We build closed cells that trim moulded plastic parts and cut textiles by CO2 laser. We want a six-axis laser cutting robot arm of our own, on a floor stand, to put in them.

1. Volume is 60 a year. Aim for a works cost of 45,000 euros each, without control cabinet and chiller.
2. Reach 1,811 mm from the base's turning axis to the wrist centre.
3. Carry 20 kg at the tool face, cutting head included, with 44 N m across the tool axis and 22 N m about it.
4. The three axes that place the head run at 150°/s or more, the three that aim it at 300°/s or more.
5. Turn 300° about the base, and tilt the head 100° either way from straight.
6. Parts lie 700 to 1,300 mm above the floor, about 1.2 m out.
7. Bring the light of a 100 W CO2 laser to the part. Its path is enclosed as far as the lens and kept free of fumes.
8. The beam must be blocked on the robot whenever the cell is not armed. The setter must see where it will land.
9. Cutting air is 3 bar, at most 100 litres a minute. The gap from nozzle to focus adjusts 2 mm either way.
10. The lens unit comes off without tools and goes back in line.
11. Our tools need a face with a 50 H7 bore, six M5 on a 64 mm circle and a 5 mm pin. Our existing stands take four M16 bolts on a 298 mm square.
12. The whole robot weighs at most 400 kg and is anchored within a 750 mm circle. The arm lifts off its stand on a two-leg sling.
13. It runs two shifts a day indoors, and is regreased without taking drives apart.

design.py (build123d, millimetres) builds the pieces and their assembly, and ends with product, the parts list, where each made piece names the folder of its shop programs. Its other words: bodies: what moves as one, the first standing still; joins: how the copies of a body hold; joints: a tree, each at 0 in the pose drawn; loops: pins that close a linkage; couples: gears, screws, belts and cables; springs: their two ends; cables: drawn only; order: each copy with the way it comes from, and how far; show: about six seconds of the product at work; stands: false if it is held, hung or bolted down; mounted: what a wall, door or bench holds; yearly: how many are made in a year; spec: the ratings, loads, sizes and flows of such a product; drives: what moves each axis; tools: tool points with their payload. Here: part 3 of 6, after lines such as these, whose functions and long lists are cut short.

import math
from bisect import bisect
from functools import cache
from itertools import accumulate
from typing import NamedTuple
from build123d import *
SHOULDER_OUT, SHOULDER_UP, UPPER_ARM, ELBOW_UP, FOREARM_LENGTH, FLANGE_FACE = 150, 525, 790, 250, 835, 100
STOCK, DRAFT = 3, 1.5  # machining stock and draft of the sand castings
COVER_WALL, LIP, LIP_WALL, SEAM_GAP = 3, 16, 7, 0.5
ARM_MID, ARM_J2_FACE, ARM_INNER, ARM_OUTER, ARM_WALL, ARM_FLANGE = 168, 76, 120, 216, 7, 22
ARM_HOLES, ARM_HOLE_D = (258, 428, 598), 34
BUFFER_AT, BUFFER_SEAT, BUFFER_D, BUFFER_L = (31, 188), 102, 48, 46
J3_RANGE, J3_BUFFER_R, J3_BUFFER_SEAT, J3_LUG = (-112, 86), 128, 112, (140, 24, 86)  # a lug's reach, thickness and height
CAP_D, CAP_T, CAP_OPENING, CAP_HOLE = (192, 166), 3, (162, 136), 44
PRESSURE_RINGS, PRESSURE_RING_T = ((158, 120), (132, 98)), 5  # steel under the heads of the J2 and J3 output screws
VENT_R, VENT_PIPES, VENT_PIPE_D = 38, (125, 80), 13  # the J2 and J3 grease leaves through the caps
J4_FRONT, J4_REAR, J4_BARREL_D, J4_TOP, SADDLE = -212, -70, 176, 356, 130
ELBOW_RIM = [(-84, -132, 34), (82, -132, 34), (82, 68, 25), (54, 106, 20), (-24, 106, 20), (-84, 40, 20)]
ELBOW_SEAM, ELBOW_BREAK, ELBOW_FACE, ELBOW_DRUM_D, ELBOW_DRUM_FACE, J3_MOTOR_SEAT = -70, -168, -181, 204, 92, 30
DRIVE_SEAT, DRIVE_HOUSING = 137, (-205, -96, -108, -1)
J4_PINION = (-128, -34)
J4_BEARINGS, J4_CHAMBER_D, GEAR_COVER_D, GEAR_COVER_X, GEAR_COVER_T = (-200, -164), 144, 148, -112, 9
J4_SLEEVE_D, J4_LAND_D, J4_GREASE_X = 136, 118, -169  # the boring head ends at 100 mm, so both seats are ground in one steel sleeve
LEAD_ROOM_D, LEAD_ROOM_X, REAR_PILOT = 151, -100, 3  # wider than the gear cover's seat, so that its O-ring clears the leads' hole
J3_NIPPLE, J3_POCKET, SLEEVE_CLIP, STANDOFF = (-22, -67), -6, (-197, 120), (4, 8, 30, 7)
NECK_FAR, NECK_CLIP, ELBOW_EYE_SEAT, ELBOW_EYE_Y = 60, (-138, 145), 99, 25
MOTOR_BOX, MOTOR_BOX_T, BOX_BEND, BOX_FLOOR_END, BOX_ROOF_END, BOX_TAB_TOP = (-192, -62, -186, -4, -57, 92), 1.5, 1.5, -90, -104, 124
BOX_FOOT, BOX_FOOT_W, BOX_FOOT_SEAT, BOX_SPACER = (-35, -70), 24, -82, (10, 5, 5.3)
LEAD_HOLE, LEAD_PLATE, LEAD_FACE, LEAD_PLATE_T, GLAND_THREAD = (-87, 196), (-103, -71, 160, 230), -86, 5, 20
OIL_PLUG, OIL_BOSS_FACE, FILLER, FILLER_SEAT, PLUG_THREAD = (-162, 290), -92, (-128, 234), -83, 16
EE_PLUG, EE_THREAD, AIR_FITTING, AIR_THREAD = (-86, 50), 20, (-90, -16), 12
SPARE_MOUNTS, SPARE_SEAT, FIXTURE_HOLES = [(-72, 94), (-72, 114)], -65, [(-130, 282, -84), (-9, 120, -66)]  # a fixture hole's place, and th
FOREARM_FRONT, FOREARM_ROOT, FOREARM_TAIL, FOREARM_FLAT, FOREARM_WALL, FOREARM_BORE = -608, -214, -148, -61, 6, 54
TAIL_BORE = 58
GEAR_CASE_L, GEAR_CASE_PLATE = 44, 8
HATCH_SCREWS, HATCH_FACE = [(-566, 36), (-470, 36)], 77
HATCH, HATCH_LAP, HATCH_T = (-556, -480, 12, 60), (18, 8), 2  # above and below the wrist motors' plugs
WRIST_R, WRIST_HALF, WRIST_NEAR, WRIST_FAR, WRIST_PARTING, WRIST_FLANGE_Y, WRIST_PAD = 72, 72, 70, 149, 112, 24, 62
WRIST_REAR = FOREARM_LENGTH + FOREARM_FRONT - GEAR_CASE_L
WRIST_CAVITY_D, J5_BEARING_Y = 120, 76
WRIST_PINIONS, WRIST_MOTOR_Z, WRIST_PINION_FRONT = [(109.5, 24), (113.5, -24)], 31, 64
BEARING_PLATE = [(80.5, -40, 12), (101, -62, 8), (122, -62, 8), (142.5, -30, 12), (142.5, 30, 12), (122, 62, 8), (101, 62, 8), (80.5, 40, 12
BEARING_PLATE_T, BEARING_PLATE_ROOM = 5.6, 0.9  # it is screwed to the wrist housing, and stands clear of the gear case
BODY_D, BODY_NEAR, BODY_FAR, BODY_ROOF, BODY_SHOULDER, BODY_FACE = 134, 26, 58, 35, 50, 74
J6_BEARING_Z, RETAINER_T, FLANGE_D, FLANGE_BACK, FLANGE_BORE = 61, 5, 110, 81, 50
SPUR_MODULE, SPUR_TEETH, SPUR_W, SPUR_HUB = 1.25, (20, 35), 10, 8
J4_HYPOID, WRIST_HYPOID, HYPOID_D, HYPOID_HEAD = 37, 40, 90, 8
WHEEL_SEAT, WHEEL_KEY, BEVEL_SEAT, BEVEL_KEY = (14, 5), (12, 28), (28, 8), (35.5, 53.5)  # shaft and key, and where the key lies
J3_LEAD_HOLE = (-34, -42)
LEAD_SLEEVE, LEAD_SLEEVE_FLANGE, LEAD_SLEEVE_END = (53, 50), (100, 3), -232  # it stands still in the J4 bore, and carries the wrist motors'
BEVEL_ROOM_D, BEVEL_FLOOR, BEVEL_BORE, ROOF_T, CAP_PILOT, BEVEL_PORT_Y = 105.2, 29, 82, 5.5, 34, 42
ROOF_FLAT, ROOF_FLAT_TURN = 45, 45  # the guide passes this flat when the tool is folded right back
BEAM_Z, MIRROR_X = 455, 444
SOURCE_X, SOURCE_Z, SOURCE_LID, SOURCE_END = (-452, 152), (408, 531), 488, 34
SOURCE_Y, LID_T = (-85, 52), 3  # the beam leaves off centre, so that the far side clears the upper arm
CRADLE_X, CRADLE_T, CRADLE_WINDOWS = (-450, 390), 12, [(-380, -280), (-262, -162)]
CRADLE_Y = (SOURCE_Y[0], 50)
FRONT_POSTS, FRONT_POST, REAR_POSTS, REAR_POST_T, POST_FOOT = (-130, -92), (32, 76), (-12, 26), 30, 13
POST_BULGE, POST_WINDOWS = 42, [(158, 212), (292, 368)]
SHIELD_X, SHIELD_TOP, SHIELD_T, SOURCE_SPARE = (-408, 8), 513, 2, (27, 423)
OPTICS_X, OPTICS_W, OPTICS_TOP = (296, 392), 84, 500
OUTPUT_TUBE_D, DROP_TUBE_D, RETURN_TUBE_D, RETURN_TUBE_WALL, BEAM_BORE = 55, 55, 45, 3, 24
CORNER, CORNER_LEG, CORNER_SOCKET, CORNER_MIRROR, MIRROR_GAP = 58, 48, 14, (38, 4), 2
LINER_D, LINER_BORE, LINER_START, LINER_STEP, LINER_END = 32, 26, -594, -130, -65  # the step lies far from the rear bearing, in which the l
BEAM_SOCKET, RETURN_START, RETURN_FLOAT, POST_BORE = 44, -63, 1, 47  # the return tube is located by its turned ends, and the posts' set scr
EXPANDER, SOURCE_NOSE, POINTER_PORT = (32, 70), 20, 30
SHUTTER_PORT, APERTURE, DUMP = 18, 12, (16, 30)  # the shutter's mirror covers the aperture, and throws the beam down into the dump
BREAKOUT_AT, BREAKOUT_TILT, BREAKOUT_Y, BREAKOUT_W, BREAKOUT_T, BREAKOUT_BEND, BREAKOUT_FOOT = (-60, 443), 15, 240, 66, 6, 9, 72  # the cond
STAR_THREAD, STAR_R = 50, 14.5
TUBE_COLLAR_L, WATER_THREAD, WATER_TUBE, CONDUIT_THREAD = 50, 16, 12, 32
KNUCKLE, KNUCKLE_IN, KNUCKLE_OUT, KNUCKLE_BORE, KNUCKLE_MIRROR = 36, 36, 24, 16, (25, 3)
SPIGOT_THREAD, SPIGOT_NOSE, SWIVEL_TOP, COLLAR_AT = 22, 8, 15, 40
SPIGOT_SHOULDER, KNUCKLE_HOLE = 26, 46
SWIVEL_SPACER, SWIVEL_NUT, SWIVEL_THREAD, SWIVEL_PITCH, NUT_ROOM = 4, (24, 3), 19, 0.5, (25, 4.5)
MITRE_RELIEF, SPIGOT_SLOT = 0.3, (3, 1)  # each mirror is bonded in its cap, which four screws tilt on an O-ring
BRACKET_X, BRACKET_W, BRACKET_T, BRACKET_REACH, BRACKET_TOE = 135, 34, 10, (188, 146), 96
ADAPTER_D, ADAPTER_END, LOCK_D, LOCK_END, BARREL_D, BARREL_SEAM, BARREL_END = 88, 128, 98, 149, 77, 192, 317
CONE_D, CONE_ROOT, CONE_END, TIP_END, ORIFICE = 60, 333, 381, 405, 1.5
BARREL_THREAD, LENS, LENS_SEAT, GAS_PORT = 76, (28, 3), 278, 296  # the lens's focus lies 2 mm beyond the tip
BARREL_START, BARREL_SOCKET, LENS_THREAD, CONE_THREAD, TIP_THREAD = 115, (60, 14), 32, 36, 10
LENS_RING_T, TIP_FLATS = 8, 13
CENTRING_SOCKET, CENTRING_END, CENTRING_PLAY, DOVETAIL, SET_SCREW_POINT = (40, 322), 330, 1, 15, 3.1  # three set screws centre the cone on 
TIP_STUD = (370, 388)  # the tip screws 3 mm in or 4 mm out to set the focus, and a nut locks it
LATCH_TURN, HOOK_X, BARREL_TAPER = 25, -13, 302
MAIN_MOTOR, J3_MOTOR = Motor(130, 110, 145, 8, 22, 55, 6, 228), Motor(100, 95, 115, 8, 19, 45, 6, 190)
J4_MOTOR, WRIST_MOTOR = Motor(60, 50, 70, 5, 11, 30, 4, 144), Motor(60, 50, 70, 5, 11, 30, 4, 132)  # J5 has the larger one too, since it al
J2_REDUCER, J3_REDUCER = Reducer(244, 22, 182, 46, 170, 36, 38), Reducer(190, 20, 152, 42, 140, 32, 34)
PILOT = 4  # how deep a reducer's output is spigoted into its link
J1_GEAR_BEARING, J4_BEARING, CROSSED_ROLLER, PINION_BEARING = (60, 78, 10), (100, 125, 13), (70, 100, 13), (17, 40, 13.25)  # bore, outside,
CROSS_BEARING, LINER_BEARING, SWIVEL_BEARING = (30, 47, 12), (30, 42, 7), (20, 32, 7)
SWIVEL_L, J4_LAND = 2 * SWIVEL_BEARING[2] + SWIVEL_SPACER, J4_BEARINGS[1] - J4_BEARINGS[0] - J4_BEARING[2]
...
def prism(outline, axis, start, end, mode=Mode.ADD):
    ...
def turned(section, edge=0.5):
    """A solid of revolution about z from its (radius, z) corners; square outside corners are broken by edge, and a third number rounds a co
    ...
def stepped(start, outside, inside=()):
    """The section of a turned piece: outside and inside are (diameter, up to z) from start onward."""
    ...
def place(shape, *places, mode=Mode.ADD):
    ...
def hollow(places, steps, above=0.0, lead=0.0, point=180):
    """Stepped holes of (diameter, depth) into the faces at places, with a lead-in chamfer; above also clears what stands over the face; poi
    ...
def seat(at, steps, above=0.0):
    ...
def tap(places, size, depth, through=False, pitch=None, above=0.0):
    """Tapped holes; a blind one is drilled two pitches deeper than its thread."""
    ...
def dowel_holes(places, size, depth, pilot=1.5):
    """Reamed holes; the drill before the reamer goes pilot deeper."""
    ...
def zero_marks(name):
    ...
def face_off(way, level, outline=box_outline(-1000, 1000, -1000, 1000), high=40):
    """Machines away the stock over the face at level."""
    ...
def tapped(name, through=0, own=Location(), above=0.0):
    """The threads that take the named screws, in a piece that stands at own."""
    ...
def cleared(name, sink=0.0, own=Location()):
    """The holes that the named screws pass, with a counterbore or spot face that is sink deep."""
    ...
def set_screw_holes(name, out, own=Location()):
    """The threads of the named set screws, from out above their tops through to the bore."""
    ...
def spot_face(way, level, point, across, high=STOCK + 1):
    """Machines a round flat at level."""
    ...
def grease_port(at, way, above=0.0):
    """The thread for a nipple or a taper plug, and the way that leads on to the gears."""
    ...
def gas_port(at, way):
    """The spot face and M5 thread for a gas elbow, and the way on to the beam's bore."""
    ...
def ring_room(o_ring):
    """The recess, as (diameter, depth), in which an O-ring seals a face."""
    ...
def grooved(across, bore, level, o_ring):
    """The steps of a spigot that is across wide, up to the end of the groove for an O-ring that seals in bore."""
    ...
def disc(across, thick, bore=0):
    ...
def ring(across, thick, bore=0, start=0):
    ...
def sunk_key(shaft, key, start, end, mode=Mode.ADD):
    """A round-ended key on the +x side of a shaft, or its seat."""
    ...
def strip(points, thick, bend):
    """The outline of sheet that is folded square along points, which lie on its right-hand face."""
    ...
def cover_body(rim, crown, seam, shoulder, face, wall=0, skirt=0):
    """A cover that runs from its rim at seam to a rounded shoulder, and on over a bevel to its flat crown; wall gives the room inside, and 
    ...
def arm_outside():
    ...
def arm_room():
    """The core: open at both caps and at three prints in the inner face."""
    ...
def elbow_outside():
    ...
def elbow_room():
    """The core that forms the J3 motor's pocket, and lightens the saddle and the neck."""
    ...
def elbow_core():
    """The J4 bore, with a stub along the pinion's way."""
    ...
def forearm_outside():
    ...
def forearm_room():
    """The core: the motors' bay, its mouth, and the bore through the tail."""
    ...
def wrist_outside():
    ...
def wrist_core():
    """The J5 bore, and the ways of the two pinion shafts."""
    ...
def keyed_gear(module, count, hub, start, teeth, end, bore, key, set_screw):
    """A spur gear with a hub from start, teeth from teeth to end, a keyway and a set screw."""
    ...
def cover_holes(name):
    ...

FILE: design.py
# ================================================================ upper arm
def make_upper_arm():
    with BuildPart() as arm:
        add(arm_outside())
        add(arm_room(), mode=Mode.SUBTRACT)
        face_off("-Y", ARM_J2_FACE)
        face_off("+Y", ARM_OUTER)
        spot_face("-Y", ARM_INNER, (0, UPPER_ARM), 180)
        face_off("-Y", BUFFER_SEAT, box_outline(-60, 60, BUFFER_AT[1] - 25, BUFFER_AT[1] + 25), STOCK + 1)
        spot_face("-Y", J3_BUFFER_SEAT, (0, UPPER_ARM - J3_BUFFER_R), BUFFER_D + 6)
        for z, face, unit, opening in zip((0, UPPER_ARM), (ARM_J2_FACE, ARM_INNER), (J2_REDUCER, J3_REDUCER), CAP_OPENING):
            seat(spot("-Y", face, (0, z)), [(unit.carrier, PILOT), (ring_room(ARM_RING)[0], PILOT + gland(ARM_RING))])
            spot_face("+Y", face + ARM_FLANGE, (0, z), opening - 2)
        tap(ARM_VENTS, PORT_THREAD, ARM_FLANGE, through=True, pitch=1)
        tapped("Conduit clip screw", through=20)
        hollow(spots("-Y", ARM_INNER - 10, [(0, z) for z in ARM_HOLES]), [(ARM_HOLE_D, 26)])
        spare = spot("-Y", BUFFER_SEAT, (-BUFFER_AT[0], BUFFER_AT[1]))  # the buffer's other place
        hollow([spare], [(22, 6)])
        tap([spare], 12, 20)
        for name in ("J2 output screw", "J3 output screw"):
            cleared(name)
        for name in ("Lower cap screw", "Upper cap screw", "Buffer screw"):
            tapped(name)
        dowel_holes([J2_OUTPUT * OUTPUT_PINS[J2_REDUCER], J3_OUTPUT * OUTPUT_PINS[J3_REDUCER]], MAIN_DOWEL[0], MAIN_DOWEL[1] / 2, pilot=0.4)
        zero_marks("Upper arm")
    return arm.part


def pressure_ring(k, screws):
    """Spreads the output screws' pull over the cast flange."""
    across, bore = PRESSURE_RINGS[k]
    s = SCREWS[screws]
    with BuildPart() as plate:
        add(disc(across, PRESSURE_RING_T, bore))
        hollow([ARM_FLANGES[k].inverse() * at * Pos(0, 0, s.grip) for at in s.places], [(METRIC[s.size][1], PRESSURE_RING_T)])
    return plate.part


def make_j2_pressure_ring():
    return pressure_ring(0, "J2 output screw")


def make_j3_pressure_ring():
    return pressure_ring(1, "J3 output screw")


def arm_cap(k, screws):
    with BuildPart() as cap:
        add(disc(CAP_D[k], CAP_T, CAP_HOLE))
        hollow([CAPS[k].inverse() * ARM_VENTS[k]], [(VENT_PIPE_D + 1, 1)], above=VENT_PIPES[k])
        cleared(screws, own=CAPS[k])
    return cap.part


def make_lower_cap():
    return arm_cap(0, "Lower cap screw")


def make_upper_cap():
    return arm_cap(1, "Upper cap screw")

# ================================================================ elbow and J4 drive
def make_elbow_housing():
    axis, half = (0, ELBOW_UP), J3_MOTOR.flange / 2 + 2.5
    with BuildPart() as elbow:
        add(elbow_outside())
        add([elbow_room(), elbow_core()], mode=Mode.SUBTRACT)
        face_off("-X", J4_FRONT)
        face_off("+X", J4_REAR, box_outline(-120, 120, ELBOW_UP - J4_BARREL_D / 2, 400), 10)
        seat(spot("-X", J4_FRONT, axis), [J4_FRONT_SEAL[1:]])
        seat(spot("+X", J4_REAR, axis), [(LEAD_ROOM_D, J4_REAR - LEAD_ROOM_X)])
        hollow([spot("+X", LEAD_ROOM_X, axis)], [(GEAR_COVER_D, LEAD_ROOM_X - GEAR_COVER_X), (J4_CHAMBER_D, LEAD_ROOM_X - J4_RING_X), (J4_SLEEVE_D + 0.06, LEAD_ROOM_X - J4_BEARINGS[0])], lead=1)
        face_off("+Z", J4_TOP)
        prism(box_outline(-90, 90, SADDLE, SADDLE + 25), "X", REAR_POSTS[0] - REAR_POST_T / 2 - 3, 80, Mode.SUBTRACT)
        prism([(-230, DRIVE_SEAT - 22, 0), (DRIVE_HOUSING[1] + 10, DRIVE_SEAT - 22, 10), (DRIVE_HOUSING[1] + 10, DRIVE_SEAT, 10), (-230, DRIVE_SEAT, 0)], "Y", -100, 0, Mode.SUBTRACT)
        hollow([spot("-Z", DRIVE_SEAT, J4_PINION)], [(CARRIER_D, J4_MOTOR_SEAT + CARRIER_END + 0.5 - DRIVE_SEAT), (22, 68)])
        dowel_holes([spot("-Z", DRIVE_SEAT, DRIVE_DOWEL)], DOWEL[0], DOWEL[1] / 2)
        spot_face("+Y", ELBOW_DRUM_FACE, (0, 0), ELBOW_DRUM_D + 4)
        seat(J3_UNIT, [(J3_REDUCER.spigot, J3_REDUCER.back + 0.5), (54, ELBOW_DRUM_FACE - J3_MOTOR_SEAT)])
        face_off("-Y", J3_MOTOR_SEAT, box_outline(-half, half, -half, half, 10.5), STOCK + 1)
        seat(spot("-Y", J3_MOTOR_SEAT), [(J3_MOTOR.pilot, MOTOR_PILOT + 1)])
        face_off("-Y", LEAD_FACE, box_outline(LEAD_PLATE[0] - 6, LEAD_PLATE[1] + 14, LEAD_PLATE[2] - 10, LEAD_PLATE[3] + 10, 8), STOCK + 2)
        hollow([spot("-X", ELBOW_RIM[0][0], J3_LEAD_HOLE)], [(24, 18)])
        hollow([spot("-Y", LEAD_FACE, LEAD_HOLE)], [(18, 48)])
        spot_face("-Y", OIL_BOSS_FACE, OIL_PLUG, 44)
        spot_face("-Y", FILLER_SEAT, FILLER, 24, 8)
        tap(J4_PORTS[:1], PLUG_THREAD, 14.5, pitch=1.5)
        hollow([spot("-Y", OIL_BOSS_FACE + 16, OIL_PLUG) * Rot(0, 15, 0)], [(4, 40)])  # grease way to the bearings
        tap(J4_PORTS[1:], PLUG_THREAD, 18, through=True, pitch=1.5)
        grease_port(NIPPLES[2], 57)
        spot_face("+X", ELBOW_EYE_SEAT, (ELBOW_EYE_Y, 0), 26)
        tap([ELBOW_EYE], 10, 19)
        face_off("-X", BOX_FOOT_SEAT, box_outline(BOX_FOOT[0] - 9, BOX_FOOT[0] + 9, BOX_FOOT[1] - 55, BOX_FOOT[1] + 9, 8.5), 3)  # the spacer slides in from below
        tapped("Box foot screw", through=16)
        for point in SPARE_MOUNTS:
            spot_face("-Y", SPARE_SEAT, point, 12, 2)
        tapped("Blanking screw", through=14)
        hollow([spot("-Y", face, (x, z)) for x, z, face in FIXTURE_HOLES], [(4, 6)], point=140)
        for name in ("J3 case screw", "J3 motor screw", "Drive housing screw", "Rear plate screw", "Lead plate screw", "Front post screw", "Rear post screw", "Neck clip screw"):
            tapped(name)
        tapped("Elbow cover screw", through=LIP_WALL + 2, above=1)
        dowel_holes([J3_UNIT * CASE_PINS[J3_REDUCER]], MAIN_DOWEL[0], MAIN_DOWEL[1] / 2)
        zero_marks("Elbow housing")
    return elbow.part


def make_j4_sleeve():
    """Holds both outer rings of the J4 pair in line; grease passes from its groove to the room between them."""
    wide, groove = J4_BEARING[2], J4_GREASE_X - J4_BEARINGS[0]
    length = 2 * wide + J4_LAND
    with BuildPart() as sleeve:
        add(turned(stepped(0, [(J4_SLEEVE_D, groove - 4), (J4_SLEEVE_D - 3, groove + 4), (J4_SLEEVE_D, length)], [(J4_SEAT, wide), (J4_LAND_D, wide + J4_LAND), (J4_SEAT, length)])))
        hollow([Rot(0, 0, 120 * k) * spot("+X", J4_SLEEVE_D / 2, (0, groove)) for k in range(3)], [(4, (J4_SLEEVE_D - J4_LAND_D) / 2 + 1)])
    return sleeve.part


def make_j4_spacer():
    """Is ground to the length of the sleeve's land, so that the pair has its own preload once the inner rings are clamped."""
    with BuildPart() as spacer:
        add(ring(J4_BEARING[0] + 8, J4_LAND, J4_BEARING[0] + 0.1))
    return spacer.part


def make_elbow_cover():
    with BuildPart() as cover:
        add(cover_body(*ELBOW_FORM))
        add(cover_body(*ELBOW_FORM, COVER_WALL), mode=Mode.SUBTRACT)
        cover_holes("Elbow cover screw")
    return cover.part


def spur_chamber(way, motor_face, motors, pinions):
    """The room for spur pairs in a case that its motors are flanged to; way leads from the motors to the pinions' bearings."""
    back, sign = ("-" if way[0] == "+" else "+") + way[1], 1 if way[0] == "+" else -1
    mouth, deep = motor_face + sign * GEAR_CASE_L, GEAR_CASE_L - SPUR_Z + 1
    hollow(spots(way, mouth, pinions), [(SPUR_MODULE * SPUR_TEETH[1] + 8, deep)])
    hollow(spots(way, mouth, motors), [(SPUR_MODULE * SPUR_TEETH[0] + 9, GEAR_CASE_L)])
    hollow(spots(back, motor_face, motors), [(J4_MOTOR.pilot, MOTOR_PILOT + 1)], lead=0.5)


def make_drive_housing():
    with BuildPart() as housing:
        prism(box_outline(*DRIVE_HOUSING, 5), "Z", J4_MOTOR_SEAT, DRIVE_SEAT)
        spur_chamber("+Z", J4_MOTOR_SEAT, [J4_MOTOR_XY], [J4_PINION])
        hollow([spot("+Z", DRIVE_SEAT, J4_PINION)], [CARRIER_FLANGE])
        dowel_holes([spot("+Z", DRIVE_SEAT, DRIVE_DOWEL)], DOWEL[0], DOWEL[1] / 2 + 1)
        cleared("Drive housing screw", sink=7)
        for port in DRIVE_PORTS:
            grease_port(port, 53)
        tapped("J4 motor screw")
        tapped("Motor box screw")
        tapped("Sleeve clip screw")
    return housing.part


def make_pinion_carrier():
    shoulder = PINION_NECK["J4"] + PINION_BEARING[2] + SHIM
    outside = [(CARRIER_D - PLAY, GEAR_CASE_L - CARRIER_FLANGE[1]), (CARRIER_FLANGE[0] - 0.1, GEAR_CASE_L), (CARRIER_D - PLAY, CARRIER_END)]
    with BuildPart() as carrier:
        add(turned(stepped(NUT_Z - 1, outside, [(NUT_THREAD, NUT_Z + NUT_T + 1), (PINION_BEARING[1], shoulder), (NUT_BORE, CARRIER_END)])))
    return carrier.part


def make_bearing_nut():
    with BuildPart() as nut:
        add(ring(NUT_THREAD, NUT_T, NUT_BORE))
        prism(box_outline(-25, 25, -2, 2), "Z", 0, 2, Mode.SUBTRACT)  # for the slotted key
    return nut.part


@cache
def make_spur_pinion():
    return keyed_gear(SPUR_MODULE, SPUR_TEETH[0], 21, SPUR_Z, SPUR_Z + SPUR_HUB, SPUR_END, J4_MOTOR.shaft, J4_MOTOR.key, "Spur pinion set screw")


@cache
def make_spur_wheel():
    return keyed_gear(SPUR_MODULE, SPUR_TEETH[1], 26, SPUR_Z, SPUR_Z + SPUR_HUB, SPUR_END, *WHEEL_SEAT, "Spur wheel set screw")


def make_gear_cover():
    with BuildPart() as cover:
        add(turned(stepped(0, [*grooved(GEAR_COVER_D - 0.1, GEAR_COVER_D, GEAR_COVER_T / 2, GEAR_COVER_RING), (GEAR_COVER_D - 0.1, GEAR_COVER_T)], [(J4_REAR_SEAL[1], GEAR_COVER_T)])))
        tapped("Lead sleeve screw", own=LEAD_SLEEVE_AT * Pos(0, 0, -GEAR_COVER_T))
    return cover.part


def make_lead_sleeve():
    (across, bore), (flange, thick) = LEAD_SLEEVE, LEAD_SLEEVE_FLANGE
    with BuildPart() as sleeve:
        add(turned(stepped(LEAD_SLEEVE_END - GEAR_COVER_X - GEAR_COVER_T, [(across, 0), (flange, thick)], [(bore, thick)])))
        cleared("Lead sleeve screw", own=LEAD_SLEEVE_AT)
    return sleeve.part


def make_rear_plate():
    thick, socket = SCREWS["Rear plate screw"].grip, RETURN_START - J4_REAR
    with BuildPart() as plate:
        add(turned(stepped(-REAR_PILOT, [(LEAD_ROOM_D - PLAY, 0), (J4_BARREL_D - 4, thick), (OUTPUT_TUBE_D, socket + CORNER_SOCKET)],
                           [(glue_bore(LINER_BEARING), LINER_BEARING[2] - REAR_PILOT), (38, socket), (BEAM_SOCKET, socket + CORNER_SOCKET)])))
        cleared("Rear plate screw", own=REAR_PLATE)
        tap(STANDOFFS, STANDOFF[0], thick + REAR_PILOT, through=True)
    return plate.part


def make_lead_plate():
    with BuildPart() as plate:
        prism(box_outline(*LEAD_PLATE, 4), "Y", LEAD_FACE - LEAD_PLATE_T, LEAD_FACE)
        tap([LEAD_GLAND], GLAND_THREAD, LEAD_PLATE_T, through=True, pitch=1.5)
        cleared("Lead plate screw")
    return plate.part


def make_motor_box():
    front, rear, near, far, low, high = MOTOR_BOX
    t, corner = MOTOR_BOX_T, MOTOR_BOX_T + BOX_BEND
    with BuildPart() as box:
        prism(box_outline(front + corner, rear, low + corner, high - corner), "Y", near, near + t)
        prism(strip([(front, far), (front, near), (front + 10, near)], t, BOX_BEND), "Z", low + corner + 1, high - corner - 1)
        prism(strip([(near, low + 10), (near, low), (far, low)], t, BOX_BEND), "X", front + corner + 1, BOX_FLOOR_END)
        prism(strip([(DRIVE_HOUSING[2] - t, BOX_TAB_TOP), (DRIVE_HOUSING[2] - t, high), (near, high), (near, high - 10)], t, BOX_BEND), "X", front + corner + 1, BOX_ROOF_END)
        foot, (y, z) = BOX_FLOOR_END + BOX_BEND, BOX_FOOT
        prism(strip([(foot - 8, low), (foot, low), (foot, z - 8)], t, BOX_BEND), "Y", y - BOX_FOOT_W / 2, y + BOX_FOOT_W / 2)
        cleared("Box foot screw")
        hollow([EE_AT], [(EE_THREAD + 0.5, t)])
        hollow([AIR_AT], [(AIR_THREAD + 0.5, t)])
        cleared("Motor box screw")
    return box.part


# ================================================================ forearm and wrist
def make_forearm():
    with BuildPart() as forearm:
        add(forearm_outside())
        add(forearm_room(), mode=Mode.SUBTRACT)
        face_off("-X", FOREARM_FRONT)
        tail = stepped(FOREARM_ROOT, [(200, FOREARM_TAIL + 10)], [(J4_JOURNAL, FOREARM_TAIL), (0, FOREARM_TAIL + 9)])
        place(turned(tail, 0), spot("+X", 0), mode=Mode.SUBTRACT)
        chamfer([e for e in forearm.edges().filter_by(GeomType.CIRCLE) if (round(e.arc_center.X), round(2 * e.radius)) == (FOREARM_TAIL, J4_BEARING[0])], 0.5)
        s = SCREWS["Far housing screw"]
        for head in ((at * Pos(0, 0, s.grip)).position for at in s.places):  # a notch behind the flange for each head
            face_off("+Y", head.Y - 8, box_outline(head.X, head.X + 40, head.Z - 15, head.Z + 15, 8.5))
        hollow([at * Pos(0, 0, s.grip) for at in s.places], [(METRIC[s.size][1], s.grip - GEAR_CASE_L)])
        dowel_holes(spots("-X", FOREARM_FRONT, FOREARM_DOWELS), DOWEL[0], DOWEL[1] / 2)
        for name in ("J4 ring screw", "Gear case screw", "Gear plate screw"):
            tapped(name)
        for way, sign in (("+Z", 1), ("-Z", -1)):
            face_off(way, sign * HATCH_FACE, high=STOCK + 2)
            face_off(way, sign * (HATCH_FACE - 14), box_outline(*HATCH, 10.5), 14)
        tapped("Hatch screw", through=10)
        zero_marks("Forearm")
    return forearm.part


@cache
def make_hatch_cover():
    half = (HATCH[3] - HATCH[2]) / 2 + HATCH_LAP[1]
    with BuildPart() as cover:
        prism(box_outline(HATCH[0] - HATCH_LAP[0], HATCH[1] + HATCH_LAP[0], -half, half, 8), "Z", 0, HATCH_T)
        cleared("Hatch screw", own=HATCHES[0])
    return cover.part


def make_seal_sleeve():
    """The hard track of the J4 front seal, and the shoulder of the front bearing."""
    with BuildPart() as sleeve:
        add(ring(J4_FRONT_SEAL[0], J4_BEARINGS[0] - FOREARM_ROOT, J4_BEARING[0] + 0.06))
    return sleeve.part


def shim(across, bore, screws=None, own=Location()):
    with BuildPart() as part:
        add(disc(across, SHIM, bore + 0.4))
        if screws:
            cleared(screws, own=own)
    return part.part


def make_mesh_shim():
    return shim(J4_BEARING[0] + 8, J4_BEARING[0])


def make_preload_shim():
    return shim(J4_BEARING[0] - 1, TAIL_BORE, "J4 ring screw", spot("+X", FOREARM_TAIL))


@cache
def make_wrist_shim():
    return shim(CROSSED_ROLLER[0] + 8, CROSSED_ROLLER[0])


def make_shaft_shim():
    return shim(CROSS_BEARING[0] + 6, CROSS_BEARING[0])


def make_cone_shim():
    """Is picked to suit the two bearings' widths, and sets their preload."""
    return shim(CROSS_BEARING[0] + 4, CROSS_BEARING[0])


def make_liner():
    length = LINER_END - LINER_START
    with BuildPart() as liner:
        add(turned(stepped(0, [(LINER_D - 1, 12), (LINER_D, LINER_STEP - LINER_START), (LINER_BEARING[0] - 0.04, length)], [(LINER_BORE, length)]), 0.3))
    return liner.part


def make_liner_bush():
    flange, socket = SCREWS["Liner bush screw"].grip, LINER_START - FOREARM_FRONT
    with BuildPart() as bush:
        add(turned(stepped(0, [(66, flange), (38, socket + 10)], [(KNUCKLE_HOLE, 3), (SPIGOT_THREAD, socket), (LINER_D - 1 + PLAY, socket + 10)])))
        cleared("Liner bush screw", own=LINER_BUSH)
    return bush.part


def make_gear_case():
    front, plate = FOREARM_FRONT - GEAR_CASE_L, FOREARM_FRONT - GEAR_CASE_PLATE
    with BuildPart() as case:
        prism(box_outline(WRIST_FLANGE_Y, WRIST_FAR, -WRIST_HALF, WRIST_HALF, 4), "X", front, FOREARM_FRONT)
        prism([(FOREARM_FLAT + 2, -33, 14), (-20, -WRIST_HALF + 4, 50), (WRIST_FLANGE_Y + 10, -WRIST_HALF, 0), (WRIST_FLANGE_Y + 10, WRIST_HALF, 0), (-20, WRIST_HALF - 4, 50), (FOREARM_FLAT + 2, 33, 14)],
              "X", plate, FOREARM_FRONT)
        spur_chamber("-X", FOREARM_FRONT, WRIST_MOTORS, WRIST_PINIONS)
        prism(inset(BEARING_PLATE, -BEARING_PLATE_ROOM), "X", front, front + BEARING_PLATE_T + BEARING_PLATE_ROOM, Mode.SUBTRACT)
        hollow([spot("-X", plate)], [(KNUCKLE_HOLE, GEAR_CASE_PLATE)])
        dowel_holes(spots("-X", front, CASE_DOWELS), DOWEL[0], DOWEL[1] / 2)
        dowel_holes(spots("+X", FOREARM_FRONT, FOREARM_DOWELS), DOWEL[0], DOWEL[1] / 2 + 1)
        cleared("Gear case screw", sink=9)
        cleared("Near housing screw", sink=9)
        cleared("Gear plate screw")
        cleared("Far housing screw")
        tapped("Wrist motor screw")
        tapped("Liner bush screw", through=GEAR_CASE_PLATE)
        for port in CASE_PORTS:
            grease_port(port, 24)
    return case.part


def make_bearing_plate():
    """Takes the rearward thrust of both pinions, so that their bearings are set before the gear case goes on."""
    with BuildPart() as plate:
        prism(BEARING_PLATE, "X", WRIST_REAR, WRIST_REAR + BEARING_PLATE_T)
        hollow(spots("-X", WRIST_REAR, WRIST_PINIONS), [(NUT_BORE, BEARING_PLATE_T)])
        cleared("Bearing plate screw")
    return plate.part


def make_wrist_housing():
    rear = spots("+X", WRIST_REAR, WRIST_PINIONS)
    with BuildPart() as housing:
        add(wrist_outside())
        add(wrist_core(), mode=Mode.SUBTRACT)
        face_off("+X", WRIST_REAR)
        face_off("+Y", WRIST_FAR)
        spot_face("-Y", WRIST_NEAR, (0, 0), 2 * WRIST_R + 24)
        face_off("-Y", WRIST_PAD, box_outline(90, BRACKET_X + BRACKET_W / 2 + 1, -90, 90), 12)
        hollow([spot("+Y", WRIST_FAR)], [ring_room(WRIST_COVER_RING), (WRIST_CAVITY_D, WRIST_FAR - J5_RING_Y + NIP)])
        seat(spot("+Y", J5_RING_Y - NIP), [(CROSSED_ROLLER[1], CROSSED_ROLLER[2] - NIP), (WRIST_SEAL[1], J5_RING_Y - NIP - WRIST_NEAR)])
        hollow(rear, [(PINION_BEARING[1], WRIST_REAR - WRIST_PINION_FRONT + SHIM), (NUT_BORE, WRIST_REAR - 40)], lead=0.5)
        tap(WRIST_PORTS, PORT_THREAD, 12, through=True, pitch=1, above=2)
        zero_marks("Wrist housing")
        for way in (1, -1):  # the key reaches the gear case's screws through these notches
            prism(box_outline(0, 42, *sorted((way * 51, way * 100)), 8), "X", WRIST_REAR - 28, WRIST_REAR, Mode.SUBTRACT)
        dowel_holes(spots("+X", WRIST_REAR, CASE_DOWELS), DOWEL[0], DOWEL[1] / 2 + 1)
        tapped("Far housing screw", own=FOREARM.inverse() * WRIST)
        tapped("Near housing screw", through=24, own=FOREARM.inverse() * WRIST)
        for name in ("J5 retainer screw", "Wrist cover screw", "Bracket screw", "Bearing plate screw"):
            tapped(name)
    return housing.part


def make_j5_retainer():
    with BuildPart() as retainer:
        add(ring(WRIST_CAVITY_D - 2, SCREWS["J5 retainer screw"].grip - NIP, HYPOID_D + 2))
        cleared("J5 retainer screw", own=spot("+Y", J5_RING_Y))
    return retainer.part


def make_wrist_cover():
    with BuildPart() as cover:
        add(disc(2 * WRIST_R - 2, CAP_T))
        cleared("Wrist cover screw", own=spot("+Y", WRIST_FAR))
    return cover.part


def make_j5_hub():
    top, bore, wide = HUB_TOP, glue_bore(CROSS_BEARING), CROSS_BEARING[2]
    with BuildPart() as hub:
        add(turned(stepped(HUB_START, [(BEVEL_ROOM_D - PLAY, BODY_FAR), (BODY_D - 2, HUB_FLANGE_END), (WRIST_SEAL[0], J5_BEARING_Y), (CROSSED_ROLLER[0], top)],
                           [(bore, HUB_START + wide), (CROSS_BEARING[1] - 3, top - wide), (bore, top)])))
        tapped("Wrist body screw", through=HUB_FLANGE_END - BODY_FAR, own=TOOL.inverse() * J5_AXIS)
        tapped("J5 ring screw")
    return hub.part


def make_cross_shaft():
    """The bearing behind the ring gear is pressed on; the one at the bevel gear slides, and the end screw clamps it."""
    steps = [(BEVEL_SEAT[0], HUB_START + 0.5), (CROSS_BEARING[0] - 0.02, HUB_TOP - CROSS_BEARING[2] - 1), (journal_for(CROSS_BEARING), HUB_TOP + SHIM), (CROSS_BEARING[0] + 6, J6_RING_Y - 2),
             (CROSSED_ROLLER[0] - PLAY, J6_RING_Y + 7)]
    outline = stepped(BEVEL_FACE + 0.5, steps)
    outline[4] = (outline[4][0], outline[4][1] + 1)  # a slight taper leads onto the pressed seat
    with BuildPart(mode=Mode.PRIVATE) as keyseat:
        sunk_key(*BEVEL_SEAT, BEVEL_KEY[0] - BEVEL_SEAT[1], BEVEL_KEY[1] + BEVEL_SEAT[1] / 2)
    with BuildPart() as shaft:
        add(turned(outline))
        place(keyseat.part, *TWO_KEYS, mode=Mode.SUBTRACT)
        tapped("J6 ring screw", through=9)
        tapped("Bevel screw")
    return shaft.part


def make_end_washer():
    with BuildPart() as washer:
        add(ring(*END_WASHER))
        cleared("Bevel screw", own=Pos(0, 0, BEVEL_FACE - END_WASHER[1]))
    return washer.part


def make_bearing_spacer():
    """With the cone shim, it takes the bevel screw's pull from one inner ring to the other."""
    with BuildPart() as spacer:
        add(ring(CROSS_BEARING[0] + 4, HUB_TOP - HUB_START - 2 * CROSS_BEARING[2] - SHIM, CROSS_BEARING[0] + 0.1))
    return spacer.part


def make_wrist_body():
    r, floor = BODY_D / 2, BODY_FACE - gland(J6_RING)
    with BuildPart() as body:
        prism([(-r, -r, r), (r, -r, r), (r, BODY_SHOULDER, 0), (-r, BODY_SHOULDER, 0)], "Y", BODY_NEAR, BODY_FAR)
        prism([(-r, -r, r), (r, -r, r), (r, BODY_FAR, 0), (-r, BODY_FAR, 0)], "Z", BODY_ROOF, BODY_SHOULDER)
        place(disc(BODY_D, BODY_FACE - NIP - BODY_SHOULDER), Pos(0, 0, BODY_SHOULDER))
        place(Box(BODY_D, r, BODY_SHOULDER - BODY_ROOF, align=(Align.CENTER, Align.MAX, Align.MIN), mode=Mode.PRIVATE), Rot(0, 0, -ROOF_FLAT_TURN) * Pos(0, -ROOF_FLAT, BODY_ROOF), mode=Mode.SUBTRACT)
        face_off("+Y", BODY_FAR)
        seat(spot("+Y", BODY_FAR), [(BEVEL_ROOM_D, BODY_FAR - BEVEL_FLOOR)])
        hollow([spot("+Z", BODY_FACE)], [ring_room(J6_RING)])
        seat(spot("+Z", floor), [(CROSSED_ROLLER[1], floor - J6_BEARING_Z), (WRIST_SEAL[1], floor - J6_BEARING_Z + 2), (BEVEL_BORE, floor - BODY_ROOF - ROOF_T), (CAP_PILOT, floor - BODY_ROOF)])
        cleared("Wrist body screw", sink=6)
        tapped("J6 retainer screw")
        tapped("Swivel cap screw", through=ROOF_T)
        tap(BODY_PORTS, PORT_THREAD, 14, through=True, pitch=1, above=2)
        zero_marks("Wrist body")
    return body.part


def make_j6_retainer():
    with BuildPart() as retainer:
        add(ring(BODY_D, RETAINER_T, WRIST_SEAL[1], BODY_FACE))
        cleared("J6 retainer screw")
    return retainer.part


def make_flange():
    with BuildPart() as flange:
        add(turned(stepped(J6_BEARING_Z - 2, [(CROSSED_ROLLER[0], BODY_FACE), (WRIST_SEAL[0], FLANGE_BACK), (FLANGE_D, FLANGE_FACE)], [(FLANGE_BORE, FLANGE_FACE)])))
        cleared("Flange screw", sink=FLANGE_FACE - J6_GEAR_Z + 2 - SCREWS["Flange screw"].grip)
        tapped("Adapter screw")
        dowel_holes([TOOL_PIN], TOOL_DOWEL[0], TOOL_DOWEL[1] / 2)
        zero_marks("Flange")
    return flange.part


def make_swivel_cap():
    seat_end, end = SWIVEL_TOP + SWIVEL_L, J6_BEARING_Z - 3
    with BuildPart() as cap:
        add(turned(stepped(SWIVEL_TOP, [(50, BODY_ROOF), (CAP_PILOT - PLAY, BODY_ROOF + 5), (BEAM_SEAL[0], end)], [(glue_bore(SWIVEL_BEARING), seat_end), (NUT_ROOM[0], seat_end + NUT_ROOM[1]), (20, end)])))
        cleared("Swivel cap screw", sink=BODY_ROOF - SWIVEL_TOP - SCREWS["Swivel cap screw"].grip)
    return cap.part


# ================================================================ beam guide
def bend_block(side, inlet, outlet, relief=0.0):
    """A mitred square bend: the beam enters along z and leaves along x; the mitre lies relief under the mirror."""
    h, r = side / 2, round(side / 3)
    with BuildPart() as block:
        prism(box_outline(-h, h, -h, h, r), "Z", -inlet, -h)
        prism(box_outline(-h, h, -h, h, r), "X", h, outlet)
        with BuildPart() as corner:
            prism([(-h, -h, r), (h, -h, 0), (h, h, 0), (-h, h, r)], "Z", -h, h)
            prism([(-h, -h, 0), (h, -h, 0), (h, h, r), (-h, h, r)], "X", -h, h, Mode.INTERSECT)
        split(bisect_by=Plane(MITRE).offset(-relief), keep=Keep.BOTTOM)
    return block.part


@cache
def make_knuckle():
    with BuildPart() as knuckle:
        add(bend_block(KNUCKLE, KNUCKLE_IN, KNUCKLE_OUT, MITRE_RELIEF))
        hollow([spot("-Z", -KNUCKLE_IN)], [(glue_bore(SWIVEL_BEARING), SWIVEL_L), (NUT_ROOM[0], SWIVEL_L + NUT_ROOM[1]), (KNUCKLE_BORE, KNUCKLE_IN + KNUCKLE_BORE)], lead=0.3)
        hollow([spot("+X", KNUCKLE_OUT)], [(SPIGOT_THREAD, SPIGOT_NOSE + 1.5), (SPIGOT_THREAD - 1, SPIGOT_NOSE + 3.5), (KNUCKLE_BORE, KNUCKLE_OUT + KNUCKLE_BORE)])
        tapped("Mirror cap screw")
    return knuckle.part


@cache
def make_mirror_cap():
    with BuildPart() as cap:
        add(turned(stepped(CAP_GAP, [(KNUCKLE - 0.5, CAP_TOP)], [(KNUCKLE_MIRROR[0] + 0.1, KNUCKLE_MIRROR[1]), (0, CAP_TOP)]), 0))
        cleared("Mirror cap screw", own=MITRE)
    return cap.part


def spigot(body):
    """A tube that screws into one knuckle and carries the bearings of the next; body is its (diameter, up to z) between them."""
    journal = body[-1][1] + SWIVEL_L
    end = journal + SWIVEL_NUT[1] + 0.5
    steps = [(SPIGOT_THREAD, -2), (SPIGOT_THREAD - 1.5, 0), *body, (journal_for(SWIVEL_BEARING), journal - 1.5), (SWIVEL_THREAD - 0.8, journal), (SWIVEL_THREAD, end)]
    with BuildPart() as tube:
        add(turned(stepped(-SPIGOT_NOSE, steps, [(KNUCKLE_BORE, end)]), 0.4))
        prism(box_outline(-15, 15, -SPIGOT_SLOT[0] / 2, SPIGOT_SLOT[0] / 2), "Z", end - SPIGOT_SLOT[1], end, Mode.SUBTRACT)  # for the slotted key
    return tube.part


@cache
def make_short_spigot():
    return spigot([(SPIGOT_SHOULDER, SPIGOT_LENGTHS[0])])


@cache
def make_guide_tube():
    return spigot([(GUIDE_TUBE_D, COLLAR_AT + COLLAR_T), (34, SPIGOT_LENGTHS[2] - 1), (SPIGOT_SHOULDER, SPIGOT_LENGTHS[2])])


def make_last_tube():
    return spigot([(32, 14), (38, SPIGOT_LENGTHS[-1] - 1), (SPIGOT_SHOULDER, SPIGOT_LENGTHS[-1])])


@cache
def make_inner_spacer():
    """Is ground in one load with the outer spacer, so that both are equally long."""
    with BuildPart() as spacer:
        add(turned(stepped(0, [(SWIVEL_NUT[0], SWIVEL_SPACER)], [(SWIVEL_BEARING[0] + PLAY, SWIVEL_SPACER)]), 0.3))
    return spacer.part

@cache
def make_outer_spacer():
    with BuildPart() as spacer:
        add(turned(stepped(0, [(SWIVEL_BEARING[1] - PLAY, SWIVEL_SPACER)], [(SWIVEL_BEARING[1] - 4, SWIVEL_SPACER)]), 0.3))
    return spacer.part


@cache
def make_swivel_nut():
    """Clamps both inner rings and their spacer against the spigot's shoulder, which closes the pair's preload."""
    across, thick = SWIVEL_NUT
    with BuildPart() as nut:
        add(turned(stepped(0, [(across, thick)], [(SWIVEL_THREAD, thick)]), 0.25))
        prism(box_outline(-SPIGOT_SLOT[0] / 2, SPIGOT_SLOT[0] / 2, -15, 15), "Z", thick - SPIGOT_SLOT[1], thick, Mode.SUBTRACT)  # for the slotted key
    return nut.part


def make_spring_collar():
    with BuildPart() as collar:
        add(ring(COLLAR_D, COLLAR_T, GUIDE_TUBE_D + PLAY))
        tap([COLLAR.inverse() * at * Pos(0, 0, (COLLAR_D - GUIDE_TUBE_D) / 2 - ANCHOR_STUD) for at in COLLAR_ANCHORS], 4, (COLLAR_D - GUIDE_TUBE_D) / 2 + 1, through=True)
    return collar.part


def spring_bracket(way, reach, tip, shoulder):
    left, right = BRACKET_X - BRACKET_W / 2, BRACKET_X + BRACKET_W / 2
    outline = [(left, 52, 3), (right, 52, 3), *shoulder, (BRACKET_TOE, reach, 2), (BRACKET_TOE, reach - 11, 2), (left - 1, reach - 14, 6), (left + 6, reach - 26, 6), (left + 6, 104, 6), (left, 96, 6)]
    with BuildPart() as bracket:
        prism([(x, way * z, r) for x, z, r in outline], "Y", WRIST_PAD - BRACKET_T, WRIST_PAD)
        cleared("Bracket screw")
        tap([spot("-Y", WRIST_PAD - BRACKET_T, tip)], 4, BRACKET_T, through=True)
    return bracket.part


def make_upper_bracket():
    return spring_bracket(1, BRACKET_REACH[0], BRACKET_TIPS[0], [(152, 96, 20), (160, 150, 6), (141, BRACKET_REACH[0], 3)])


def make_lower_bracket():
    return spring_bracket(-1, BRACKET_REACH[1], BRACKET_TIPS[1], [(152, 128, 3), (159, 130, 2), (159, BRACKET_REACH[1], 2)])


def coil(spring):
    with BuildPart() as part:
        add(disc(spring.outer, spring.fitted, spring.outer - 2 * spring.wire))
    return part.part


def make_upper_spring():
    return coil(GUIDE_SPRINGS[0])


def make_lower_spring():
    return coil(GUIDE_SPRINGS[1])


# ================================================================ cradle and rear optics
def make_cradle():
    (front, rear), (near, far), tail = CRADLE_X, CRADLE_Y, OPTICS_W / 2
    with BuildPart() as cradle:
        prism([(front, near, 8), (SOURCE_X[1], near, 20), (SOURCE_X[1] + 60, -tail, 40), (rear, -tail, 6), (rear, tail, 6), (SOURCE_X[1] + 60, tail, 40), (SOURCE_X[1], far, 20), (front, far, 8)],
              "Z", CRADLE_Z, SOURCE_Z[0])
        for start, end in CRADLE_WINDOWS:
            prism(box_outline(start, end, near + 18, far - 18, 10), "Z", CRADLE_Z, SOURCE_Z[0], Mode.SUBTRACT)
        for name in ("Front post screw", "Cradle screw"):
            cleared(name, sink=8.5)
        for name in ("Source screw", "Optics block screw"):
            cleared(name)
    return cradle.part


@cache
def make_front_post():
    (thick, wide), high = FRONT_POST, CRADLE_Z - J4_TOP
    side = [(thick / 2, 0, 0), (thick / 2, 7, 1), (thick / 2 - 6, 11, 6), (thick / 2 - 6, high - 11, 6), (thick / 2, high - 7, 1), (thick / 2, high, 0)]
    with BuildPart() as post:
        prism(side + [(-x, z, r) for x, z, r in side[::-1]], "Y", -wide / 2, wide / 2)
        cleared("Front post screw", own=FRONT_POST_AT[0])
    return post.part


@cache
def make_rear_post():
    foot, half = SADDLE + POST_FOOT, REAR_POST_T / 2
    side = [(62, SADDLE, 0), (62, foot, 2), (36, foot, 8), (36, ELBOW_UP - 32, 10), (POST_BULGE, ELBOW_UP - 22, 6), (POST_BULGE, ELBOW_UP + 22, 6), (38, ELBOW_UP + 30, 10), (38, CRADLE_Z, 0)]
    with BuildPart() as post:
        prism(side + [(-y, z, r) for y, z, r in side[::-1]], "X", -half, half)
        hollow([spot("+X", half, (0, ELBOW_UP))], [(POST_BORE, REAR_POST_T)])
        for low, high in POST_WINDOWS:
            prism(box_outline(-20, 20, low, high, 10), "X", -half, half, Mode.SUBTRACT)
            for way in (1, -1):
                prism(box_outline(-6, 6, low, high, 6), "Y", way * 30, way * 40, Mode.SUBTRACT)
        cleared("Rear post screw", own=REAR_POST_AT[0])
        tapped("Cradle screw", own=REAR_POST_AT[0])
        set_screw_holes("Post set screw", 5.5, REAR_POST_AT[0])
    return post.part


def make_shield():
    with BuildPart() as shield:
        prism(box_outline(*SHIELD_X, SOURCE_Z[0] + 2, SHIELD_TOP, 14), "Y", SOURCE_Y[0] - SHIELD_T, SOURCE_Y[0])
        cleared("Shield screw")
    return shield.part


def make_breakout_bracket():
    reach = BREAKOUT_Y - SOURCE_Y[1] + BREAKOUT_W / 2
    with BuildPart() as bracket:
        prism(strip([(-BREAKOUT_FOOT, 0), (0, 0), (0, reach)], BREAKOUT_T, BREAKOUT_BEND), "Y", -BREAKOUT_W / 2, BREAKOUT_W / 2)
        prism(box_outline(-BREAKOUT_W / 2, BREAKOUT_W / 2, -20, reach, 15), "X", -BREAKOUT_FOOT, 0, Mode.INTERSECT)
        hollow([BREAKOUT.inverse() * HOLDER], [(STAR_THREAD + 0.5, BREAKOUT_T)])
        cleared("Breakout screw", own=BREAKOUT)
    return bracket.part


def make_optics_block():
    with BuildPart() as block:
        prism(box_outline(*OPTICS_X, SOURCE_Z[0], OPTICS_TOP, 5), "Y", -OPTICS_W / 2, OPTICS_W / 2)
        for way, x, bore in zip(("-X", "+X"), OPTICS_X, (APERTURE, BEAM_BORE)):
            seat(spot(way, x, (0, BEAM_Z)), [(BEAM_SOCKET, CORNER_SOCKET), (bore, abs(OPTICS_MID - x))])
        hollow([POINTER], [(POINTER_PORT, OPTICS_W / 2 + 18)])
        hollow([SHUTTER], [(SHUTTER_PORT, OPTICS_W / 2 + APERTURE)])
        hollow([DUMP_AT], [DUMP, (APERTURE, BEAM_Z - SOURCE_Z[0])])
        for name in ("Optics block screw", "Pointer screw", "Shutter screw"):
            tapped(name)
        set_screw_holes("Block set screw", 7.5)
    return block.part


def make_output_tube():
    length = OPTICS_X[0] - SOURCE_X[1]
    with BuildPart() as tube:
        add(turned(stepped(0, [(OUTPUT_TUBE_D, length), (BEAM_SPIGOT, length + CORNER_SOCKET)], [(EXPANDER[0] + 0.1, SOURCE_NOSE + EXPANDER[1]), (BEAM_BORE, length + CORNER_SOCKET)])))
        set_screw_holes("Expander set screw", 2, OUTPUT_TUBE)
        gas_port(OUTPUT_TUBE.inverse() * PURGE_ELBOW, 18)
    return tube.part


def link_tube(length):
    """A tube with a spigot at each end."""
    with BuildPart() as tube:
        add(turned(stepped(-CORNER_SOCKET, [(BEAM_SPIGOT, 0), (DROP_TUBE_D, length), (BEAM_SPIGOT, length + CORNER_SOCKET)], [(BEAM_BORE, length + CORNER_SOCKET)])))
    return tube.part


def make_nipple():
    return link_tube(MIRROR_X - CORNER_LEG - OPTICS_X[1])


def make_drop_tube():
    with BuildPart() as tube:
        add(link_tube(BEAM_Z - ELBOW_UP - 2 * CORNER_LEG))
        tap([DROP_TUBE.inverse() * at * Pos(0, 0, 1) for at in SCREWS["Sight plug"].places], SCREWS["Sight plug"].size, (DROP_TUBE_D - BEAM_BORE) / 2 + 1, through=True)
    return tube.part


def make_return_tube():
    length = MIRROR_X - CORNER_LEG + CORNER_SOCKET - RETURN_FLOAT - RETURN_START
    with BuildPart() as tube:
        add(turned(stepped(0, [(BEAM_SPIGOT, CORNER_SOCKET + 1), (RETURN_TUBE_D, length - CORNER_SOCKET - TUBE_COLLAR_L), (BEAM_SPIGOT, length)], [(RETURN_TUBE_D - 2 * RETURN_TUBE_WALL, length)]), 0.8))
    return tube.part


def make_tube_collar():
    with BuildPart() as collar:
        add(ring(DROP_TUBE_D, TUBE_COLLAR_L, BEAM_SOCKET))
        set_screw_holes("Collar set screw", 1, TUBE_COLLAR)
    return collar.part


@cache
def make_corner_block():
    with BuildPart() as block:
        add(bend_block(CORNER, CORNER_LEG, CORNER_LEG))
        hollow([spot("-Z", -CORNER_LEG), spot("+X", CORNER_LEG)], [(BEAM_SOCKET, CORNER_SOCKET), (BEAM_BORE, CORNER_LEG + BEAM_BORE)], lead=0.5)
        hollow([MITRE], [(CORNER_RING[0], 2)])
        tap([MITRE * Pos(point) for point in ADJUSTERS], 4, 11, pitch=ADJUSTER_PITCH)
        set_screw_holes("Corner set screw", 1.5)
    return block.part


@cache
def make_mirror_plate():
    top = MIRROR_GAP + MIRROR_PLATE_T
    with BuildPart() as plate:
        prism(box_outline(-CORNER / 2, CORNER / 2, -CORNER / 2 + 1, CORNER / 2 - 1, 9), "Z", MIRROR_GAP, top)
        hollow([spot("-Z", MIRROR_GAP)], [(CORNER_MIRROR[0] + 0.1, CORNER_MIRROR[1] - MIRROR_GAP)])
        hollow(spots("-Z", MIRROR_GAP, ADJUSTERS), [(MIRROR_SPRING.outer + 0.5, SPRING_SEAT)])
        hollow(spots("+Z", top, ADJUSTERS), [(METRIC[4][2], MIRROR_PLATE_T - ADJUSTER_GRIP), (4.2, MIRROR_PLATE_T)])
    return plate.part


@cache
def make_mirror_spring():
    return coil(MIRROR_SPRING)


# ================================================================ cutting head
def make_adapter():
    floor = FLANGE_FACE + SCREWS["Adapter screw"].grip
    with BuildPart() as adapter:
        add(turned(stepped(FLANGE_FACE - 4, [(FLANGE_BORE - 0.03, FLANGE_FACE), (ADAPTER_D, ADAPTER_END)], [(40, floor), (BARREL_THREAD + 0.5, floor + 5), (BARREL_THREAD, ADAPTER_END)])))
        cleared("Adapter screw")
        hollow([TOOL_PIN * Rot(180, 0, 0)], [(TOOL_DOWEL[0] + 0.1, floor - FLANGE_FACE)])  # the spigot centres the head, and the dowel only clocks it
    return adapter.part


def make_lock_collar():
    with BuildPart() as collar:
        add(turned(stepped(ADAPTER_END, [(LOCK_D, LOCK_END)], [(BARREL_THREAD, LOCK_END)]), 1))
        hollow([Rot(0, 0, 60 * k) * spot("+X", LOCK_D / 2, (0, (ADAPTER_END + LOCK_END) / 2)) for k in range(6)], [(5, 4)], above=1, point=118)  # for the pin spanner
    return collar.part


def latch_flats(start, end):
    for latch in LATCHES:
        place(Box(end - start, 40, 6, align=(Align.MIN, Align.CENTER, Align.MIN), mode=Mode.PRIVATE), latch * Pos(start, 0, 0), mode=Mode.SUBTRACT)


def make_upper_barrel():
    with BuildPart() as barrel:
        add(turned(stepped(BARREL_START, [(BARREL_THREAD, LOCK_END + 3), (BARREL_THREAD - 2.4, LOCK_END + 6), (BARREL_D, BARREL_SEAM)], [(50, BARREL_SEAM - BARREL_SOCKET[1] - 1), (BARREL_SOCKET[0], BARREL_SEAM)])))
        latch_flats(-33, 1)
        tapped("Keeper screw")
    return barrel.part


def make_lower_barrel():
    start, lens_end = BARREL_SEAM - BARREL_SOCKET[1], LENS_SEAT + LENS[1]
    outside = stepped(start, [(BARREL_SOCKET[0] - PLAY, BARREL_SEAM), (BARREL_D, BARREL_TAPER)])[:4] + [(CONE_D / 2, BARREL_END)]
    inside = stepped(start, [(BEAM_BORE, LENS_SEAT), (LENS[0] + 0.1, LENS_SEAT + 0.6), (LENS[0] + 2 * gland(LENS_SEAL), lens_end - 0.2), (LENS_THREAD + 0.5, lens_end + 2.5),
                             (LENS_THREAD, lens_end + 10), (CONE_THREAD + 0.5, BARREL_END - 10), (CONE_THREAD, BARREL_END - 2), (CONE_THREAD - 1.5 + 2 * gland(CONE_RING), BARREL_END)])[:16]
    with BuildPart() as barrel:
        add(turned(outside + inside[::-1]))
        latch_flats(-1, 60)
        tapped("Latch screw")
        gas_port(GAS_ELBOW, 22)
    return barrel.part


def make_lens_ring():
    with BuildPart() as retainer:
        add(ring(LENS_THREAD, LENS_RING_T, BEAM_BORE + 1))
        prism(box_outline(-20, 20, -1.5, 1.5), "Z", LENS_RING_T - 1.5, LENS_RING_T, Mode.SUBTRACT)  # for the slotted key
    return retainer.part


def make_centring_ring():
    start, (socket, floor) = BARREL_END - 9, CENTRING_SOCKET
    outside = stepped(start, [(CONE_THREAD, BARREL_END - 2), (CONE_THREAD - 1.5, BARREL_END), (CONE_D - 2, CENTRING_END - 1.5)])[:6] + [(CONE_D / 2 - 3, CENTRING_END)]
    inside = stepped(start, [(BEAM_BORE, floor - gland(CENTRING_RING)), (ring_room(CENTRING_RING)[0], floor), (socket, CENTRING_END)])[:6]
    with BuildPart() as holder:
        add(turned(outside + inside[::-1], 0.3))
        set_screw_holes("Centring screw", 1)
    return holder.part


def make_nozzle_cone():
    start, under = CENTRING_SOCKET[1], CENTRING_END + 0.5
    waist = NECK_R - (under - start - 3) * math.tan(math.radians(DOVETAIL))
    with BuildPart() as cone:
        add(turned([(0, start), (NECK_R, start), (NECK_R, start + 1), (waist, under - 2), (waist, under), (21, under), (21, CONE_ROOT), (9, CONE_END), (0, CONE_END)], 0.3))
        seat(spot("-Z", start), [(20, CONE_ROOT - start), (14, CONE_END - 26 - start), (TIP_THREAD - 1, CONE_END - start)])
        hollow([spot("+Z", CONE_END)], [(TIP_THREAD, CONE_END - TIP_STUD[0] + 5)])
    return cone.part


def make_nozzle_tip():
    start, shoulder = TIP_STUD
    outside = stepped(start, [(TIP_THREAD, shoulder - 2), (TIP_THREAD - 1.5, shoulder), (15, shoulder + 6)])[:6] + [(2, TIP_END)]
    with BuildPart() as tip:
        add(turned(outside + [(0, TIP_END), (0, start)], 0.3))
        hollow([spot("-Z", start)], [(5, TIP_END - start - 6)], point=140)
        hollow([spot("+Z", TIP_END)], [(ORIFICE, 7)])
        for way in "+-":  # for the spanner
            face_off(way + "Y", TIP_FLATS / 2 * (1 if way == "+" else -1), box_outline(-10, 10, shoulder + 1.5, TIP_END))
    return tip.part


# ================================================================ bought parts
@cache
def make_screw(kind, size, length):
    (_, _, _, head, key), r, tip = METRIC[size], size / 2, 0.12 * size
    top = {"ISO4762": [(r, 0), (head / 2, 0), (head / 2, 0.9 * size), (head / 2 - 0.1 * size, size), (0, size)],
           BUTTON: [(r, 0), (1.9 * r, 0), (1.9 * r, 0.16 * r), (1.72 * r, 0.44 * r), (0.78 * r, 1.1 * r), (0, 1.1 * r)],
           SUNK: [(r, -1.24 * r), (2.24 * r, 0), (0, 0)], GRUB: [(r, 0), (0, 0)]}[kind]
    with BuildPart() as screw:
        add(turned([(0, -length), (r - tip, -length), (r, tip - length), *top], 0))
        with BuildSketch(Plane.XY.offset(top[-1][1])):
            RegularPolygon({"ISO4762": key, GRUB: r}.get(kind, 0.62 * size) / 2, 6, major_radius=False)
        extrude(amount=-(0.55 if kind == "ISO4762" else 0.4) * size, mode=Mode.SUBTRACT)
    return screw.part


@cache
def make_dowel(size):
    with BuildPart() as dowel:
        add(turned(stepped(0, [size]), size[0] / 10))
    return dowel.part


@cache
def make_ring(across, thick, bore=0):
    """A washer, a mirror or a plain sleeve."""
    with BuildPart() as part:
        add(disc(across, thick, bore))
    return part.part


@cache
def make_bearing(size, inner):
    """One ring of a rolling bearing; the balls or rollers are drawn as a ridge on the outer one."""
    (bore, outside, wide), wall = size, 0.16 * (size[1] - size[0])
    r, ridge = bore / 2 + wall + 0.02 * (not inner), min(0.3 * wall, 0.2 * wide)
    track = [(r, wide / 2 - ridge), (r - ridge, wide / 2), (r, wide / 2 + ridge)]
    with BuildPart() as part:
        if inner:
            add(turned([(bore / 2, 0.3), (bore / 2 + 0.3, 0), (r, 0), *track, (r, wide), (bore / 2 + 0.3, wide), (bore / 2, wide - 0.3)], 0))
        else:
            out, shield = outside / 2, outside / 2 - wall
            add(turned([(out, 0.3), (out - 0.3, 0), (shield, 0), (shield, 0.3), (r, 0.3), *track, (r, wide - 0.3), (shield, wide - 0.3), (shield, wide), (out - 0.3, wide), (out, wide - 0.3)], 0))
    return part.part


@cache
def make_seal(size):
    """A rotary shaft seal, open toward +z."""
    r, out, wide = size[0] / 2, size[1] / 2, size[2]
    lip = 0.3 * (out - r)
    with BuildPart() as seal:
        add(turned([(r + lip, 0), (out, 0), (out, wide), (out - lip, wide), (out - lip, 0.3 * wide), (r + 1.7 * lip, 0.3 * wide), (r + lip, 0.85 * wide), (r, 0.8 * wide), (r, 0.65 * wide)], 0))
    return seal.part


@cache
def make_crossed_roller(inner):
    (bore, outside, wide), pitch, roller = CROSSED_ROLLER, 84.2 / 2, 4.9 * 0.707
    track = [(0, wide / 2 - roller), (roller, wide / 2), (0, wide / 2 + roller)]
    with BuildPart() as part:
        if inner:
            edge = pitch - 0.25
            add(turned([(bore / 2, 0.65), (bore / 2 + 0.65, 0), (edge, 0), (edge, track[0][1]), *((pitch + r, z) for r, z in track), (edge, track[2][1]), (edge, wide), (bore / 2 + 0.65, wide), (bore / 2, wide - 0.65)], 0))
        else:
            edge, r = pitch + 0.25, outside / 2
            add(turned([(r, 0.65), (r - 0.65, 0), (edge, 0), *((edge + r, z) for r, z in track), (edge, wide), (r - 0.65, wide), (r, wide - 0.65)], 0))
            place(disc(outside + 0.8, 0.52, outside - 0.8), Pos(0, 0, wide / 2 - 0.26), mode=Mode.SUBTRACT)  # the seam of the split ring
    return part.part
